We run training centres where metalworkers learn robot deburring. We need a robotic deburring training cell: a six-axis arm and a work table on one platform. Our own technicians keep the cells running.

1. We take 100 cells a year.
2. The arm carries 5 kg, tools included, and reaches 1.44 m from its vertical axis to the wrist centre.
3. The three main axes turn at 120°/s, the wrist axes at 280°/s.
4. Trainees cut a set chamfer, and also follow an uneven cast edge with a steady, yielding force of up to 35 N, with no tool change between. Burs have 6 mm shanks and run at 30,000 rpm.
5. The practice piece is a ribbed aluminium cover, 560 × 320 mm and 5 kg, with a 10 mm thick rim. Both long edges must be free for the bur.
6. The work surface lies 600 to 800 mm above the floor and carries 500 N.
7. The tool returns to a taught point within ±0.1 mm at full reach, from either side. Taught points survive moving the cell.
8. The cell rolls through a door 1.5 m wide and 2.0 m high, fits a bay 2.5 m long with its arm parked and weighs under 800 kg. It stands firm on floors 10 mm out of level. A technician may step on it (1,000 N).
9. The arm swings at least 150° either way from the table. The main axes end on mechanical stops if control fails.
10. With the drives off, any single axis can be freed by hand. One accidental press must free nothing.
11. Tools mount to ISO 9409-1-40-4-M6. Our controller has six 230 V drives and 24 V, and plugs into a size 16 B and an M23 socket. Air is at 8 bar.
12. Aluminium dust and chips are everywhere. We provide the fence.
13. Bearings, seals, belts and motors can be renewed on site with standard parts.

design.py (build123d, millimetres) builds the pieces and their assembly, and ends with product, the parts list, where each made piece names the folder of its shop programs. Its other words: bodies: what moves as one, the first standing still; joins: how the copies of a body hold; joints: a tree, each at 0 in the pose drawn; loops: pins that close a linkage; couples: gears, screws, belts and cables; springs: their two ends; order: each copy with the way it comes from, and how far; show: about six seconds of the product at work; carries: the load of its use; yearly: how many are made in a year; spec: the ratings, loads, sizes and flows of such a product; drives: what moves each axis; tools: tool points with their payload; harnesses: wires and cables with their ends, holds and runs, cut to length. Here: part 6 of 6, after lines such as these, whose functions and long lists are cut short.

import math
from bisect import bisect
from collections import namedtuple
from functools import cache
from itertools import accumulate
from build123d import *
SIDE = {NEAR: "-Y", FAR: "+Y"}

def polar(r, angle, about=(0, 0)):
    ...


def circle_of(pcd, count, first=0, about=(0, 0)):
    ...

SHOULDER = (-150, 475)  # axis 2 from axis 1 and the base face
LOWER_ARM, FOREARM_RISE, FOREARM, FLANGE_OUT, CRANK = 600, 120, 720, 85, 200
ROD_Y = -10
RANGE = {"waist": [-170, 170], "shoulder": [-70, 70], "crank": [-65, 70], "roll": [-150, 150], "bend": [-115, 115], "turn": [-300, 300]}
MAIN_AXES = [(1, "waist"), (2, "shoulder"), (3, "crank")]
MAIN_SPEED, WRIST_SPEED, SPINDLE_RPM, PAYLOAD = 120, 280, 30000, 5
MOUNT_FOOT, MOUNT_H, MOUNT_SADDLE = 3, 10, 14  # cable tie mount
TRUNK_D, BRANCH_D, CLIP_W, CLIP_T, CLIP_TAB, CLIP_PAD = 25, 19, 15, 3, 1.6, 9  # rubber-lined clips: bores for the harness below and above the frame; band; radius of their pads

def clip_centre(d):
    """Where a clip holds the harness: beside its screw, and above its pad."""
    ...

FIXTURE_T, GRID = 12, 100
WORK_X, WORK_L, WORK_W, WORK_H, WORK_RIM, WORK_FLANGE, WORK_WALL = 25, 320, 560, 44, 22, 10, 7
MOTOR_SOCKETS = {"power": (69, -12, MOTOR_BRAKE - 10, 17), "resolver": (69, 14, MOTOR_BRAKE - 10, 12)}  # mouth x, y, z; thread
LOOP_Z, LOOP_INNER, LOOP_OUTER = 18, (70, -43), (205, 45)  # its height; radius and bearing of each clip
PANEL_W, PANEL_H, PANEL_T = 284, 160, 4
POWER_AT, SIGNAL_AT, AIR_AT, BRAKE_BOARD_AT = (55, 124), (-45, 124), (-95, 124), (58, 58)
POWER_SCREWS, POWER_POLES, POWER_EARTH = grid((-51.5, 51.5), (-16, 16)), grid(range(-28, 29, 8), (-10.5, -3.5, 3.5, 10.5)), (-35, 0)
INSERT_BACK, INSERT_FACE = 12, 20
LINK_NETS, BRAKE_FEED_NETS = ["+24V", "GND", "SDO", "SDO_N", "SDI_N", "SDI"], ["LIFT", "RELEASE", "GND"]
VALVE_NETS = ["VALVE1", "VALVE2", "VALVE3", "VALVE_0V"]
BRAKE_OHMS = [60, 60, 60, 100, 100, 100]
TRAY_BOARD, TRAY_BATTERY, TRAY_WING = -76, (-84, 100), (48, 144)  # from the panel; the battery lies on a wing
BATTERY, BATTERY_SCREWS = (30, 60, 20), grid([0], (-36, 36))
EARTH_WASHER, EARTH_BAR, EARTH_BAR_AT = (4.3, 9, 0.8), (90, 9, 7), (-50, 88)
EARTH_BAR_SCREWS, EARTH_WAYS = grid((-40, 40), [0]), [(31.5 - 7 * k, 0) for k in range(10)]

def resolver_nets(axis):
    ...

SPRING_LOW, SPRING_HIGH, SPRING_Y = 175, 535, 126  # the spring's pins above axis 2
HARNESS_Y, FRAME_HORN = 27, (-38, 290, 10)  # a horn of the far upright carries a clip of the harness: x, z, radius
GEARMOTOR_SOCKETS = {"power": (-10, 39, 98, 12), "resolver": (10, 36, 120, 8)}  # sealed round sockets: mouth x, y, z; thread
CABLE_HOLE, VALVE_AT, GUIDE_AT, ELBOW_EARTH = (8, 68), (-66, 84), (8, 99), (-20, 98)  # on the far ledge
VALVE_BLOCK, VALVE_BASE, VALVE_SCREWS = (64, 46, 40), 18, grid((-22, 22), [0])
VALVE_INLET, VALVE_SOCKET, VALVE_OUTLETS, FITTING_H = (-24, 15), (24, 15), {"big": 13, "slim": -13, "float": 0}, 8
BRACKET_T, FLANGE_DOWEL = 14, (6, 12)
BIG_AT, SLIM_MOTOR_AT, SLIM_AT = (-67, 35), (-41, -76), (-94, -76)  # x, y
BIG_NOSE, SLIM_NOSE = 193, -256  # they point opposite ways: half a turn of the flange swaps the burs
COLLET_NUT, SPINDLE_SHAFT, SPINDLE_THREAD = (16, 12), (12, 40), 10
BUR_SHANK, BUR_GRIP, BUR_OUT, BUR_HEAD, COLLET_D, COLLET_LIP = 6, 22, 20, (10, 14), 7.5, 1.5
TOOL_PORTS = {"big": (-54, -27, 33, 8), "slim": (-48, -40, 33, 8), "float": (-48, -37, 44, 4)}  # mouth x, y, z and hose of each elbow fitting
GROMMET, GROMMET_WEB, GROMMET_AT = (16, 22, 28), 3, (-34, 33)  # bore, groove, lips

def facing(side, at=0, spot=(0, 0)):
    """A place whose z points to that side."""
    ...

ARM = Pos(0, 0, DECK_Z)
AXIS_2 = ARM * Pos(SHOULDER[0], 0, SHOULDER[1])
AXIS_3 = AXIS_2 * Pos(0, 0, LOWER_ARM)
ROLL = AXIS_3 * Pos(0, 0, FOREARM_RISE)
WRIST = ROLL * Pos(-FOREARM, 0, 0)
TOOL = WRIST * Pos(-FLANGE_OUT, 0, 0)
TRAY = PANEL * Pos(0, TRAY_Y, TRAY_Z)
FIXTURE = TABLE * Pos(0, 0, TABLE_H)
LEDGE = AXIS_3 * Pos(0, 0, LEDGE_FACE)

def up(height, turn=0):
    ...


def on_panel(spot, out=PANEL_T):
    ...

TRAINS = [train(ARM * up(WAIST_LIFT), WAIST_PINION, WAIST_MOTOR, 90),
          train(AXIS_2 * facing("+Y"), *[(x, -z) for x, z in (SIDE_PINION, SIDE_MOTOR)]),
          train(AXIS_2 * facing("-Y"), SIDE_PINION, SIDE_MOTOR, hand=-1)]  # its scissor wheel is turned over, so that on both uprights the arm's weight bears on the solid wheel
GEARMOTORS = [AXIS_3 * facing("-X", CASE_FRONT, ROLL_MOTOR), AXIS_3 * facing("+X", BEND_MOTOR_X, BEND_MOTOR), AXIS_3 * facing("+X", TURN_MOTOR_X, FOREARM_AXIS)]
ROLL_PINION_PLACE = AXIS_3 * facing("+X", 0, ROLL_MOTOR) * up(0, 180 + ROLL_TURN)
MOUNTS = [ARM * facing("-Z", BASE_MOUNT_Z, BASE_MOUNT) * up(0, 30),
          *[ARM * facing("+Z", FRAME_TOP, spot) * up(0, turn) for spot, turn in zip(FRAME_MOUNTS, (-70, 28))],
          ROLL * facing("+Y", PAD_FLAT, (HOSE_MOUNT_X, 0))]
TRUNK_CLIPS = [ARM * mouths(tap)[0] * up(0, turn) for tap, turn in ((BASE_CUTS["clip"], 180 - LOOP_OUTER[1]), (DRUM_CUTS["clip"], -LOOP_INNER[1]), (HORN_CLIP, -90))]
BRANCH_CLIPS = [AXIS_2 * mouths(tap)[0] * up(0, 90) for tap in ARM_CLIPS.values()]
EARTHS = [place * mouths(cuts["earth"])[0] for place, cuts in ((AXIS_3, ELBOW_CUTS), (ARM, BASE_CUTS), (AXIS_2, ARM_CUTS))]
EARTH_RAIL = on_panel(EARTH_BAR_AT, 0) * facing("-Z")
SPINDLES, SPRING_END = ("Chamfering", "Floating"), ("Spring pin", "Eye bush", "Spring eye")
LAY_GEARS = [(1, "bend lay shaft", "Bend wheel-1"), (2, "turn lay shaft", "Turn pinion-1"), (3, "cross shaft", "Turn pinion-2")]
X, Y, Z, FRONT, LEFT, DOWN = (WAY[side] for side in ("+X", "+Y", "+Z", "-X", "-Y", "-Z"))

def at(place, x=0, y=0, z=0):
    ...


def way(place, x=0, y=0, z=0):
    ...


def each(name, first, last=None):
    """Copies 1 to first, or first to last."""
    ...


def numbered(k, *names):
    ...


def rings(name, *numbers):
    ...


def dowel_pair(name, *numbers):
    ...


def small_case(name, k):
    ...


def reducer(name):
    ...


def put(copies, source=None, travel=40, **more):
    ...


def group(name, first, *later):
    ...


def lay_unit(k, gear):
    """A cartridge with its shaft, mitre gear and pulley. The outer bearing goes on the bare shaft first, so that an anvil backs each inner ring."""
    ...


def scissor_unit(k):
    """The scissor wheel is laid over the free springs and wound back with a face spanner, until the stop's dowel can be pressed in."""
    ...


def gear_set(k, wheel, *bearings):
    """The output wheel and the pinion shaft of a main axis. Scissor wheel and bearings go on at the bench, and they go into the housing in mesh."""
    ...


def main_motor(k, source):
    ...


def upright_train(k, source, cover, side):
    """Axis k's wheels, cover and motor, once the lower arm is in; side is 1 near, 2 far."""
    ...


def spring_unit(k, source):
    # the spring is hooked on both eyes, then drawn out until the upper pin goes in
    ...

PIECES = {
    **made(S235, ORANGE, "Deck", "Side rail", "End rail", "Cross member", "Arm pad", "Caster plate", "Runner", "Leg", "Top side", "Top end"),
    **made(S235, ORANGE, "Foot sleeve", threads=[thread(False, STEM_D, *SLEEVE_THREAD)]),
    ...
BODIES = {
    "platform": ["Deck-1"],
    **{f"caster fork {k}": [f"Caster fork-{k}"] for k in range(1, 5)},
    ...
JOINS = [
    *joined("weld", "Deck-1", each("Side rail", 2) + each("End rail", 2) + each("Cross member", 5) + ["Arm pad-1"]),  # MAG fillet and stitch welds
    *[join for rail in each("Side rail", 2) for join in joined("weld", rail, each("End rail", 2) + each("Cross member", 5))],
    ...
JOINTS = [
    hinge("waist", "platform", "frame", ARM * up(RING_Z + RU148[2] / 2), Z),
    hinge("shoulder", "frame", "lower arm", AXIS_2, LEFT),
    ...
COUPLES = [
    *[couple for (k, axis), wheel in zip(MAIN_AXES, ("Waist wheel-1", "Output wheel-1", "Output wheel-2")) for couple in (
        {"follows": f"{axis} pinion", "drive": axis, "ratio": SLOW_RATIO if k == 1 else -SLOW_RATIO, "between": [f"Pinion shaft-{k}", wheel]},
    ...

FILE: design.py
WRIST_ORDER = [
    *[lay_unit(k, gear) for k, _, gear in LAY_GEARS],
    group("bend reducer", reducer("Bend"), put("Wrist pulley-4", LEFT, 15), put("Pulley pin-4", X, 30)),
    group("turn reducer", reducer("Turn"), put("Turn pinion-4", X, 20), put("Mitre pin-5", Z, 20)),
    group("hand", "Tilt housing-1", put(rings("Hand", 1), Y, 15)),
    group("turn stub", "Turn stub-1", put("Turn pinion-3", FRONT, 60), put("Mitre pin-4", Z, 20), put(rings("Stub", 1), FRONT, 15), put("Thrust washer-1", X, 100)),
    group("drive shafts", "Bend sleeve-1", put(rings("Wrist", 1), FRONT, 30), put(rings("Wrist", 2), X, 50), put(each("Shaft key", 2), DOWN, 15), put("Bend pinion-1", FRONT),
          put(rings("Stub", 2), X, 15), put("@turn stub", FRONT, 120)),
    group("wrist", "Wrist housing-1", put("@drive shafts", X, 100), put("Wrist circlip-1", X, 70), put("Turn tube-1", X), put("Stub pin-1", Z, 20), put("Bend tube-1", X, 780),
          *[step for k, source in ((1, LEFT), (2, Y)) for step in (put(f"@cartridge {k}", source, 60), put(each("Cartridge screw", 2 * k - 1, 2 * k), source, 30))])]

HAND_STEPS = [
    put("@bend reducer", path=[[0, 18, 0], [-90, 0, 0]]), put(each("Bend reducer screw", 8), LEFT, 30), put("@hand", path=[[0, 2.5, 0], [-90, 0, 0]]), put(each("Hand screw", 5), Y, 90), put("Hand dowel-1", Y, 90),
    put("@turn reducer", FRONT, 60), put(each("Turn reducer screw", 8), FRONT), put("@cartridge 3", Y, 60), put(each("Cartridge screw", 5, 6), Y, 30),
    *[step for k, source in ((1, LEFT), (2, Y)) for step in (
        group(f"roller {k}", f"Roller stud-{k}", put(rings("Roller", k), source, 15)), put(f"Wrist belt-{k}", source, 20), put(f"@roller {k}", source, 20), put(f"Roller screw-{k}", source, 30),
        put(f"Cheek cover-{k}", source, 20), put(each("Cheek screw", 5 * k - 4, 5 * k), source, 20))],
    put("Tool flange-1", FRONT, 20), put(each("Output screw", 8), FRONT, 30)]
UPPER_ARM_ORDER = [
    group("roll motor", small_case("Roll", 1) + numbered(1, "Roll gearhead", "Roll output", "Roll rotor"), put("Roll pinion-1", X), put("Set screw-1", way(ROLL_PINION_PLACE, y=1), 20)),
    group("roll wheel", "Roll wheel-1", *scissor_unit(4)),  # the spanner eases its scissor wheel back again as the pinion slides in
    group("bend motor", small_case("Wrist", 1) + ["Wrist rotor-1"], put("Motor plate-1", FRONT, 50), put(each("Gearmotor screw", 5, 8), X, 160),
          put("Small pulley-1", FRONT), put("Set screw-2", Y, 20)),
    group("upper arm", "Elbow housing-1", put("Elbow seal-1", LEFT), put("Elbow seal-2", Y),
          put(rings("Taper", 5), FRONT), put("Roll seal-1", FRONT, 20), put("Forearm tube-1", FRONT, 250), put(rings("Taper", 6), X, 70),
          put("Roll key-1", path=[[0, 0, 10], [50, 0, 0]]), put("@roll wheel", X, 50), put("Roll locknut-1", X, 30),
          put("@roll motor", path=[[-50, 0, 0], [0, 0, 80]]), put(each("Gearmotor screw", 4), FRONT, 200), put("Wrist dowel-1", FRONT, 20),
          put("@wrist", FRONT, 780), put(each("Wrist screw", 4), FRONT, 30), *HAND_STEPS, put(dowel_pair("Case", 1), X, 30), put("Case plate-1", X, 130), put(rings("Tube", 1), X, 60),
          put("Shaft key-3", DOWN, 15), put("Large pulley-1", X, 60), put("Set screw-4", Y, 20), put("Coupling-1", X, 30), put("Coupling pin-1", Z), put("Belt-1", X, 80), put("Belt case-1", X, 120),
          put(each("Case screw", 8), X, 110), put("@bend motor", X, 60), put(each("Tension washer", 2), X, 160), put(each("Tension screw", 2), X, 160), put("Window cap-1", Z, 20),
          put(small_case("Wrist", 2) + ["Wrist rotor-2"], X, 60), put(each("Gearmotor screw", 9, 12), X, 160), put("Set screw-3", Y),
          put("Equipment pad-1", DOWN, 20), put(each("Pad screw", 2), DOWN), put("Cable mount-4", Y, 20), put("Mount screw-4", Y, 30),
          put(["Cable guide-1", "Valve block-1", "Earth washer-1"], Z, 120), put(each("Guide screw", 2) + each("Valve screw", 2) + ["Earth screw-1"], Z, 120))]
ARM_ORDER = [
    group("lid", "Waist lid-1", put(rings("Waist", 1), Z), put(each("Ring screw", 12), Z, 50), put("Waist seal-1", DOWN, 20), *gear_set(1, "Waist wheel-1"), put("Drain plug-1", X, 20)),
    group("dog", "Stop dog-1", put("Dog dowel-1", Z), put("Waist buffer-1", LEFT, 20), put("Waist buffer-2", Y, 20)),
    group("base", "Base-1", put(each("Hole plug", 4), Z, 20), put("@dog", Z, 60), put("Dog cover-1", Z), put(each("Dog cover screw", 8), Z), put("Waist hub-1", Z, 20),
          put(["Cable mount-1", "Earth washer-2", "Trunk clip-1"], DOWN, 120), put(["Mount screw-1", "Earth screw-2", "Clip screw-1"], DOWN, 120)),
    group("drum", "Cable drum-1", put(each("Drum insert", 4), Z, 20), put("Clip insert-1", DOWN, 50), put("Trunk clip-2", DOWN), put("Clip screw-2", DOWN, 50)),
    group("crank", "Crank-1", put("Rod pin-1", Y), put("Pin washer-2", LEFT, 20), put("Pin screw-2", LEFT, 20)),
    group("carrier", "Bearing carrier-1", put(rings("Support", 1), Y, 20)),
    group("lower arm", "Lower arm-1", put(each("Crank buffer", 2) + each("Branch clip", 2), X, 80), put(each("Clip screw", 4, 5), X, 80), put("@carrier", LEFT, 30),
          put("Earth washer-3", X, 100), put("Earth screw-3", X, 100), put(["Stop dowel-1", "Spring post-2"], Y), put("Spring post-1", LEFT), put("@crank", path=[[0, 50, 0], [140, 0, 0]])),
    group("panel", "Connector panel-1", put(["Power socket-1", "Signal socket-1", "Air inlet-1"], X), put("Board tray-1", FRONT), put(each("Socket screw", 6), X),
          put(each("Button boot", 7), X, 20), put("Button guard-1", X, 20), put(each("Guard screw", 2), X, 20),
          put("Earth bar-1", FRONT, 20), put(each("Earth bar screw", 2), FRONT, 20), put(each("Spacer", 6), Z, 20), put(each("Spacer", 7, 12), FRONT, 20),
          put(["Measurement board-1", "Battery-1"], Z, 25), put("Brake board-1", FRONT), put(each("Board screw", 6) + each("Battery screw", 2), Z, 20), put(each("Board screw", 7, 12), FRONT, 20)),
    group("arm", "Frame-1", put("Neck seal-1", DOWN, 80), put("Pinion shim-1", DOWN, 80), put(dowel_pair("Frame", 1), DOWN, 30), put("@lid", DOWN, 90), put(each("Lid screw", 12), DOWN, 60),
          put("@base", DOWN, 90), put(each("Waist screw", 12), DOWN, 180), put(each("Cable mount", 2, 3), Z, 30), put(each("Mount screw", 2, 3), Z, 30),
          put("Drum plate-1", Z, 20), put(each("Drum plate screw", 2), Z, 20), put("@drum", DOWN, 240), put(each("Drum screw", 4), Z, 20), put("Trunk clip-3", X, 30), put("Clip screw-3", X, 20),
          *main_motor(1, Z), put("Drain plug-2", X, 20), put("Breather-1", Z), put(each("Shoulder buffer", 2), Z, 20),
          put("Shaft seal-1", Y, 80), put("Shaft seal-2", LEFT, 80), put("@lower arm", FRONT, 400), *upright_train(2, Y, "Far cover-1", 2),
          put(each("Carrier washer", 6), LEFT, 50), put(each("Carrier screw", 6), LEFT, 90), *upright_train(3, LEFT, "Near cover-1", 1),  # the carrier is clamped where the arm has centred it
          put("@upper arm", Z, 120),
          *[step for k, source in ((1, LEFT), (2, Y)) for step in (
              put(f"Elbow pin-{k}", path=[[0, -61 * source[1], 0], [60, 0, -65], [200, 0, 0]]), put(rings("Elbow", k), source), put(f"Elbow locknut-{k}", source, 30), put(f"Elbow cap-{k}", source, 20))],
          group("rod", "Rod tube-1", put("Rod eye-1", DOWN, 20), put("Rod eye-2", Z, 20), put(rings("Rod", 1), Y, 30), put(rings("Rod", 2), Y, 30), put(each("Rod circlip", 2), Y, 20)),
          put("@rod", path=[[0, 30, 0], [80, 0, 0]], turn={"at": at(AXIS_2, CRANK, ROD_Y), "axis": Y, "angle": 10}), put("Pin washer-1", Y, 20), put("Pin screw-1", Y, 30),
          put("Tail bush-1", LEFT), put("Tail pin-1", Y, 80), put("Pin washer-3", LEFT, 20), put("Pin screw-3", LEFT, 30), *spring_unit(1, LEFT), *spring_unit(2, Y),
          put("@panel", X, 230), put(each("Panel screw", 6), X, 30), put("Hatch-1", Z, 30), put(each("Hatch screw", 4), Z, 30), put("Motor cover-1", X, 200), put(each("Motor cover screw", 4), X, 30),
          put("Roll hood-1", Z, 100), put(each("Hood screw", 2), Z, 120))]
# Platform, table and rod are welded and painted before anything else goes on them; the platform lies on its back until its feet are on
ORDER = [
    put("Deck-1"), put("Arm pad-1", DOWN, 30), put(each("Cross member", 5), DOWN, 30), put("Side rail-1", LEFT, 60), put("Side rail-2", Y, 60), put("End rail-1", FRONT, 60), put("End rail-2", X, 60),
    put(each("Foot sleeve", 6) + each("Caster plate", 4), DOWN, 50),
    *[put(numbered(k, "Caster top", "Caster fork", "Caster wheel"), DOWN, 20) for k in range(1, 5)], *[put(each("Caster screw", 16)[k::2], path=[[0, 0, -14], [0, aside, 0]]) for k, aside in enumerate((-60, 60))],  # past the fork
    put(each("Foot stem", 6), DOWN, 60), put(each("Foot nut", 6), DOWN, 130), put(each("Foot disc", 6), DOWN, 30),
    group("table", "Top side-1", put("Top end-1", FRONT), put("Top end-2", X), put("Top side-2", Y), put(each("Leg", 4), DOWN), put(each("Runner", 2), DOWN)),
    put("@table", Z), put(each("Table screw", 4), Z, 60), put("Fixture plate-1", Z), put(each("Fixture screw", 6), DOWN, 60),
    *WRIST_ORDER, *UPPER_ARM_ORDER, *ARM_ORDER,
    put(each("Locating sleeve", 2) + ["Glide plate-1"], Z, 30), put("@arm", Z),
    *[put(f"Base {part}-{k}", path=[[0, 0, 75], out]) for k, out in enumerate(([-150, 0, 0], [0, -150, 0], [0, 150, 0]), 1) for part in ("washer", "bolt")],
    group("bracket", "Tool bracket-1", put("Flange diamond pin-1", X, 20), put("Hose grommet-1", FRONT, 20), put(dowel_pair("Spindle", 1, 2), FRONT, 20)), put("@bracket", FRONT, 30), put(each("Flange screw", 4), FRONT),
    *[put(numbered(1, f"{name} spindle", f"{name} shaft", f"{name} collet"), FRONT, 60) for name in SPINDLES],
    put(each("Spindle screw", 2), path=[[26, 0, 0], [0, 150, 0]]), put(each("Spindle screw", 3, 4), path=[[26, 0, 0], [0, -150, 0]]), put("Bur-2", DOWN), put("Bur-1", Z),
    put(each("Work dowel", 3), Z), put("Workpiece-1", Z), put(each("Clamp strap", 4), Z), put(each("Clamp screw", 4), Z, 50)]


def bur_at(x, y, z):
    """The six axes' values that hold the floating spindle upright, with its bur's head at this place on the fixture plate."""
    x, y, z = at(FIXTURE, x, y, FIXTURE_T + z)
    aside = -SLIM_AT[1]
    out = math.sqrt(x * x + y * y - aside * aside)
    waist = math.atan2(-y, -x) - math.atan2(aside, out)
    out += SHOULDER[0] - FLANGE_OUT + SLIM_AT[0]
    rise = z - BUR_MIDDLE - at(AXIS_2)[2]
    span, forearm = math.hypot(out, rise), math.hypot(FOREARM, FOREARM_RISE)
    shoulder = math.atan2(out, rise) - math.acos((LOWER_ARM ** 2 + span ** 2 - forearm ** 2) / (2 * LOWER_ARM * span))
    crank = math.atan2(LOWER_ARM * math.cos(shoulder) - rise, out - LOWER_ARM * math.sin(shoulder)) + math.atan2(FOREARM_RISE, FOREARM)
    return {name: round(math.degrees(angle), 2) for name, angle in (("waist", waist), ("shoulder", shoulder), ("crank", crank), ("roll", 0), ("bend", -crank), ("turn", 0))}


BUR_MIDDLE = SLIM_NOSE - COLLET_NUT[1] - BUR_OUT + BUR_HEAD[1] / 2
RIM_X = WORK_X - (WORK_L + BUR_HEAD[0]) / 2 - 0.1
POSES = [({"waist": 55, "shoulder": -38, "crank": -10, "roll": 80, "bend": -50, "turn": -80}, 1.2), (bur_at(RIM_X, -220, 140), 1.3), (bur_at(RIM_X, -220, WORK_FLANGE), 0.5),
         *[(bur_at(RIM_X, y, WORK_FLANGE), 0.25) for y in range(-165, 221, 55)], (bur_at(RIM_X, 220, 140), 0.4), (dict.fromkeys(RANGE, 0), 0.9)]

# ---------------------------------------------------------------- wiring
# Supply rails, all but BAT from the controller's cabinet, which holds their fuses:
#   motor phases, 230 V from its six drives: power socket poles 1 to 18; axes 1 to 3 take 4.5 A (peak 11), axes 4 to 6 1.5 A (peak 4)
#   earth: the socket's PE contact to the earth bar on the panel; from there a core to each motor and to screws on base, lower arm and elbow housing;
#     the platform is bonded through the base's bare faces and bolts, the cable screens through the measurement board's spacer
#   LIFT, 24 V 2 A from the brake contactor, and RELEASE, 24 V for the buttons and their enable: poles 29 to 31, through the brake board to each brake
#   +24V 0.3 A and the RS-422 link: signal socket poles 1 to 6 and their screen on 7, to the measurement board, which feeds and reads the six resolvers
#   valves, 24 V 0.13 A each from the controller's outputs: signal socket poles 8 to 11, across the measurement board to the valve block
#   air, 8 bar at the inlet: 6.9 reach the valve block while one spindle runs; it gives 6.2 to both air motors and feeds the float
#   BAT, 7.2 V from the battery, pulses the resolvers and keeps the turn counters while the 24 V is off
# The stop buttons are on the cabinet and the pendant: their two channels drop the motor contactors, LIFT and the valves.

AXES = range(1, 7)
PHASES = {"U": "black", "V": "brown", "W": "grey"}
CORE_COLOURS = ("white", "brown", "green", "yellow", "grey", "pink")
SIGNAL_CABLE = {"kind": "3x2x0.14 twisted pair screened robot cable, grey", "d": 5}
SIGNAL_POLES = circle_of(13, 12, 15)
VALVES = LEDGE * Pos(*VALVE_AT)


def end(on, by, place, spot=(0, 0), **more):
    """A plug or terminal that leaves along the place's z."""
    return {"on": on, "by": by, "at": at(place, *spot), "out": way(place, z=1), "row": way(place, x=1), **more}


def poles(on, by, place, spots, first, last):
    """Some of the poles on the back of a panel socket."""
    pins = {str(k): at(place, *spots[k - 1]) for k in range(first, last + 1)}
    return {"on": on, "by": by, "at": [round(sum(v) / len(pins), 3) for v in zip(*pins.values())], "out": FRONT, "row": Y, "pins": pins}


def power_poles(first, last):
    return poles("Power socket-1", "ferrule", on_panel(POWER_AT, PANEL_T - INSERT_BACK), POWER_POLES, first, last)


def signal_poles(first, last):
    return poles("Signal socket-1", "solder", on_panel(SIGNAL_AT, PANEL_T - 10), SIGNAL_POLES, first, last)


def earth_ways(first, last):
    return poles("Earth bar-1", "ferrule", EARTH_RAIL * up(EARTH_BAR[2]), EARTH_WAYS, first, last)


def earth_ring(k, out):
    """The lug lies under the screw's washer, on a face that is left bare."""
    return {"on": f"Earth screw-{k}", "by": "ring M4", "at": at(EARTHS[k - 1]), "out": out, "row": way(EARTHS[k - 1], z=1)}


def motor_ends(axis):
    if axis <= 3:
        place, sockets, plugs = TRAINS[axis - 1].motor, MOTOR_SOCKETS, zip([f"Main connection box-{axis}"] * 2, ("M17 7", "M12 8"))
    else:
        place, sockets, plugs = GEARMOTORS[axis - 4], GEARMOTOR_SOCKETS, zip(small_case(*(("Wrist", axis - 4) if axis > 4 else ("Roll", 1)))[1:], ("M12 power 6", "M8 8"))
    return {f"{name}{axis}": end(on, by, place * facing("-Z", socket[2], socket[:2]), keyed="by length and label") for (name, socket), (on, by) in zip(sockets.items(), plugs)}


def motor_wires(axis):
    size, amps, brake_amps = *(("AWG18", 4.5) if axis <= 3 else ("AWG22", 1.5)), 24 / BRAKE_OHMS[axis - 1]
    return [*[[f"{net}{axis}", f"drives.{3 * axis - 3 + pin}", f"power{axis}.{pin}", f"{size} flex 600 V {colour}", amps] for pin, (net, colour) in enumerate(PHASES.items(), 1)],
            ["PE", f"earths.{axis + 1}", f"power{axis}.4", f"{size} flex 600 V green-yellow"],
            [f"BRAKE{axis}", f"brakes.{axis + 6}", f"power{axis}.5", "AWG22 flex red", brake_amps], ["GND", f"brakes.{axis}", f"power{axis}.6", "AWG22 flex blue", brake_amps]]


def signal_cable(start, finish, nets, amps):
    """Three pairs, and the screen's drain wire on a seventh pin."""
    return {**SIGNAL_CABLE, "from": start, "to": finish, "cores": [[net, str(pin), str(pin), colour, amps] for pin, (net, colour) in enumerate(zip(nets, CORE_COLOURS), 1)] + [["SCREEN", "7", "7", "black", 0]]}


def valve_wires(start, first, finish):
    return [[net, f"{start}.{first + k}", f"{finish}.{k + 1}", f"AWG24 flex {colour}", 0.13 if k < 3 else 0.4] for k, (net, colour) in enumerate(zip(VALVE_NETS, CORE_COLOURS))]


def hose(d, start, finish):
    return {"kind": f"white PU hose {d}x{d - 2}", "d": d, "from": start, "to": finish}


def on_mount(k, d):
    """A bundle of this diameter, tied to a cable mount."""
    return {"tie": f"Cable mount-{k}", "at": at(MOUNTS[k - 1], MOUNT_SADDLE, 0, MOUNT_H + d / 2), "along": way(MOUNTS[k - 1], x=1)}


def in_clip(copy, place, d):
    aside, height = clip_centre(d)
    return {"by": copy, "at": at(place, aside, 0, height), "along": way(place, y=1)}


def sleeved(*via):
    return {"via": list(via), "cover": "white sleeve"}


HARNESSES = [
    {"name": "Arm", "after": "Panel screw-1",
     "ends": {"drives": power_poles(1, 18), "earths": earth_ways(2, 10), "outputs": {"board": "Measurement board-1", "ref": "J10"}, "air": end("Air inlet-1", "fitting", on_panel(AIR_AT) * facing("-Z", -18)),
              "brakes": {"board": "Brake board-1", "ref": "J2"}, "base earth": earth_ring(2, X), "arm earth": earth_ring(3, Z), "elbow earth": earth_ring(1, LEFT),
              **{f"input{axis}": {"board": "Measurement board-1", "ref": f"J{axis}", "keyed": "by length and label"} for axis in AXES},
              **{name: plug for axis in AXES for name, plug in motor_ends(axis).items()},
              "valves": end("Valve block-1", "M8 4", VALVES * up(VALVE_BASE + FITTING_H), VALVE_SOCKET),
              "manifold": end("Valve block-1", "fitting", VALVES * up(VALVE_BASE + FITTING_H), VALVE_INLET)},
     "holds": {"box": {"at": at(ARM, 300, 40, 76), "along": [0.88, -0.2, 0.44]}, "board": {"at": at(ARM, 300, -8, 112), "along": Y}, "base": on_mount(1, 27),
               **{name: in_clip(f"Trunk clip-{k}", TRUNK_CLIPS[k - 1], TRUNK_D) for k, name in enumerate(("wall", "drum", "horn"), 1)},
               "near": on_mount(2, 11), "far": on_mount(3, 15),
               "motor2": {"at": at(ARM, 78, 180, 328), "along": Y}, "motor3": {"at": at(ARM, 78, -180, 328), "along": Y},
               **{f"bridge{k}": in_clip(f"Branch clip-{k}", place, BRANCH_D) for k, place in enumerate(BRANCH_CLIPS, 1)},
               "guide": {"tie": "Cable guide-1", "at": at(LEDGE, CABLE_HOLE[0], CABLE_HOLE[1] + 1, 22), "along": Z},
               "cover": {"at": at(AXIS_3, 185, 57, 180), "along": [0.87, -0.5, 0]}},
     "runs": [["drives", 105, "box"], ["earths", 135, "box"], ["outputs", 140, "board"], ["air", 175, "box"], ["brakes", 80, "box"], sleeved("box", 60, "base"), ["box", 98, "base earth"], ["bridge1", 100, "arm earth"], ["guide", 66, "elbow earth"],
              *[[f"input{axis}", length, "board"] for axis, length in zip(AXES, (75, 80, 95, 100, 135, 145))], ["board", 65, "box"],
              sleeved("base", 150, "wall"), {"via": ["wall", 550, *[at(ARM, *polar(r, angle), LOOP_Z) for r, angle in ((205, 85), (150, 118), (70, 85), (70, 20))], "drum"], "cover": "grey braid"},
              sleeved("drum", 360, at(ARM, 0, -52, 26), at(ARM, -5, 0, 90), at(ARM, -3, 7, 215), "horn"),
              sleeved("horn", 250, at(ARM, 10, 30, 330), at(ARM, 50, 0, 262), "near", 140, "motor3", 82, "power3"), ["motor3", 96, "resolver3"],
              sleeved("horn", 220, at(ARM, -22, 58, 322), at(ARM, -8, 78, 268), "far", 150, "motor2", 82, "power2"), ["motor2", 96, "resolver2"],
              sleeved("far", 135, "power1"), ["far", 115, "resolver1"],
              sleeved("horn", 448, at(AXIS_2, 45, HARNESS_Y), "bridge1", 308, "bridge2", 360, at(AXIS_3, 0, HARNESS_Y), at(AXIS_3, *CABLE_HOLE, 110), "guide"),
              sleeved("guide", 50, "power4"), ["guide", 85, "resolver4"], sleeved("guide", 115, "valves"), ["guide", 150, "manifold"],
              sleeved("guide", 240, at(AXIS_3, 70, 70, 222), at(AXIS_3, 160, 80, 190), "cover"),
              sleeved("cover", 62, "power5"), ["cover", 85, "resolver5"], sleeved("cover", 100, "power6"), ["cover", 145, "resolver6"]],
     "wires": [*[wire for axis in AXES for wire in motor_wires(axis)],
               *[["PE", f"earths.{pin}", f"{link} earth.1", "1.5 mm2 flex green-yellow"] for pin, link in enumerate(("base", "arm", "elbow"), 8)], *valve_wires("outputs", 1, "valves")],
     "cables": [*[signal_cable(f"input{axis}", f"resolver{axis}", resolver_nets(axis), 0.03) for axis in AXES], hose(8, "air", "manifold")]},
    {"name": "Link", "after": "Board screw-7",
     "ends": {"socket": signal_poles(1, 7), "board": {"board": "Measurement board-1", "ref": "J7"}},
     "runs": [["socket", 105, "board"]], "cables": [signal_cable("socket", "board", LINK_NETS, 0.3)]},
    {"name": "Valve feed", "after": "Board screw-7",
     "ends": {"socket": signal_poles(8, 11), "board": {"board": "Measurement board-1", "ref": "J9"}},
     "runs": [["socket", 120, "board"]], "wires": valve_wires("socket", 8, "board")},
    {"name": "Brake feed", "after": "Board screw-7",
     "ends": {"socket": power_poles(29, 31), "board": {"board": "Brake board-1", "ref": "J1"}},
     "runs": [["socket", 105, "board"]],
     "wires": [[net, f"socket.{pin + 28}", f"board.{pin}", f"AWG20 {colour}", 2] for pin, (net, colour) in enumerate(zip(BRAKE_FEED_NETS, ("red", "orange", "blue")), 1)]},
    {"name": "Earth lead", "after": "Board screw-7",
     "ends": {"socket": end("Power socket-1", "ferrule", on_panel(POWER_AT, PANEL_T - INSERT_BACK) * facing("-Z"), POWER_EARTH), "bar": earth_ways(1, 1)},
     "runs": [["socket", 72, "bar"]], "wires": [["PE", "socket.1", "bar.1", "2.5 mm2 green-yellow"]]},
    {"name": "Battery lead", "after": "Board screw-7",
     "ends": {"cells": end("Battery-1", "lead", TRAY * Pos(*TRAY_BATTERY) * facing("-Y", -BATTERY[1] / 2, (6, BATTERY[2]))), "board": {"board": "Measurement board-1", "ref": "J8"}},
     "runs": [["cells", 50, "board"]], "wires": [["BAT", "cells.1", "board.1", "AWG24 red", 0.01], ["GND", "cells.2", "board.2", "AWG24 black", 0.01]]},
    {"name": "Tool hoses", "after": "Bur-1",
     "ends": {**{f"{port} valve": end("Valve block-1", "fitting", VALVES * facing("-X", -VALVE_BLOCK[0] / 2 - FITTING_H, (y, VALVE_BASE / 2))) for port, y in VALVE_OUTLETS.items()},
              **{port: end(f"{SPINDLES[port != 'big']} spindle-1", "fitting", TOOL * facing("+X", x, (y, z))) for port, (x, y, z, d) in TOOL_PORTS.items()}},
     "holds": {"root": {"at": at(AXIS_3, -165, 90, 160), "along": X}, "forearm": on_mount(4, 15), "tools": {"by": "Hose grommet-1", "at": at(TOOL, GROMMET_WEB / 2 - BRACKET_T, *GROMMET_AT), "along": X}},
     "runs": [["big valve", 60, "root"], ["slim valve", 64, "root"], ["float valve", 62, "root"], sleeved("root", 405, at(ROLL, -290, 150, 15), "forearm", 860, at(WRIST, 175, 270, 60), at(WRIST, 20, 320, 85), at(TOOL, 30, 0, 52), "tools"),
              ["tools", 43, "big"], ["tools", 37, "slim"], ["tools", 39, "float"]],
     "cables": [hose(d, f"{port} valve", port) for port, (x, y, z, d) in TOOL_PORTS.items()]}]

product = {
    "name": "Robotic deburring training cell",
    "yearly": 100,
    "pieces": PIECES,
    "bodies": BODIES,
    "joins": JOINS,
    "joints": JOINTS,
    "loops": [{"between": ["rod", "elbow housing"], "at": at(AXIS_3, CRANK, ROD_Y), "axis": LEFT}],
    "couples": COUPLES,
    "springs": [{"copy": f"Balance spring-{k}", "from": ["frame", at(AXIS_2, 0, sign * SPRING_Y, SPRING_LOW)], "to": ["lower arm", at(AXIS_2, 0, sign * SPRING_Y, SPRING_HIGH)]} for k, sign in enumerate(SIDE, 1)],
    "drives": [
        *[{"joint": axis, "by": numbered(k, "Main stator", "Main rotor"), "rated": 430, "peak": 900, "speed": MAIN_SPEED, "brake": True} for k, axis in MAIN_AXES],
        {"joint": "roll", "by": ["Roll stator-1", "Roll rotor-1"], "rated": 36, "peak": 90, "speed": WRIST_SPEED, "brake": True},
        # bend and turn are limited to what their reducers bear; both follow the roll by a fiftieth, and the turn the bend as well
        {"joint": "bend", "by": ["Wrist stator-1", "Wrist rotor-1"], "rated": 21, "peak": 44, "speed": WRIST_SPEED, "brake": True, "with": "roll"},
        {"joint": "turn", "by": ["Wrist stator-2", "Wrist rotor-2"], "rated": 20, "peak": 44, "speed": WRIST_SPEED, "brake": True, "with": "roll"},
        *[{"joint": f"{name.lower()} spindle", "by": [f"{name} spindle-1", f"{name} shaft-1"], "rated": 0.09, "peak": 0.18, "speed": 6 * SPINDLE_RPM} for name in SPINDLES]],
    "tools": [{"on": "Tool flange-1", "at": at(TOOL), "payload_kg": PAYLOAD}],  # bracket and spindles are part of this load, not on top of it
    "harnesses": HARNESSES,
    "order": ORDER,
    "show": [{"move": {**pose, "floating spindle": 360 * k}, "seconds": seconds, "steady": seconds < 0.3} for k, (pose, seconds) in enumerate(POSES)],
    "carries": [{"on": ["Fixture plate-1"], "newtons": 500}],
    "spec": {"grams": 710000, "mates": [["Tool flange-1", "PCD 40"]]}}  # the arm's 225 kg, and an estimate of 485 kg for platform, table, work and tools
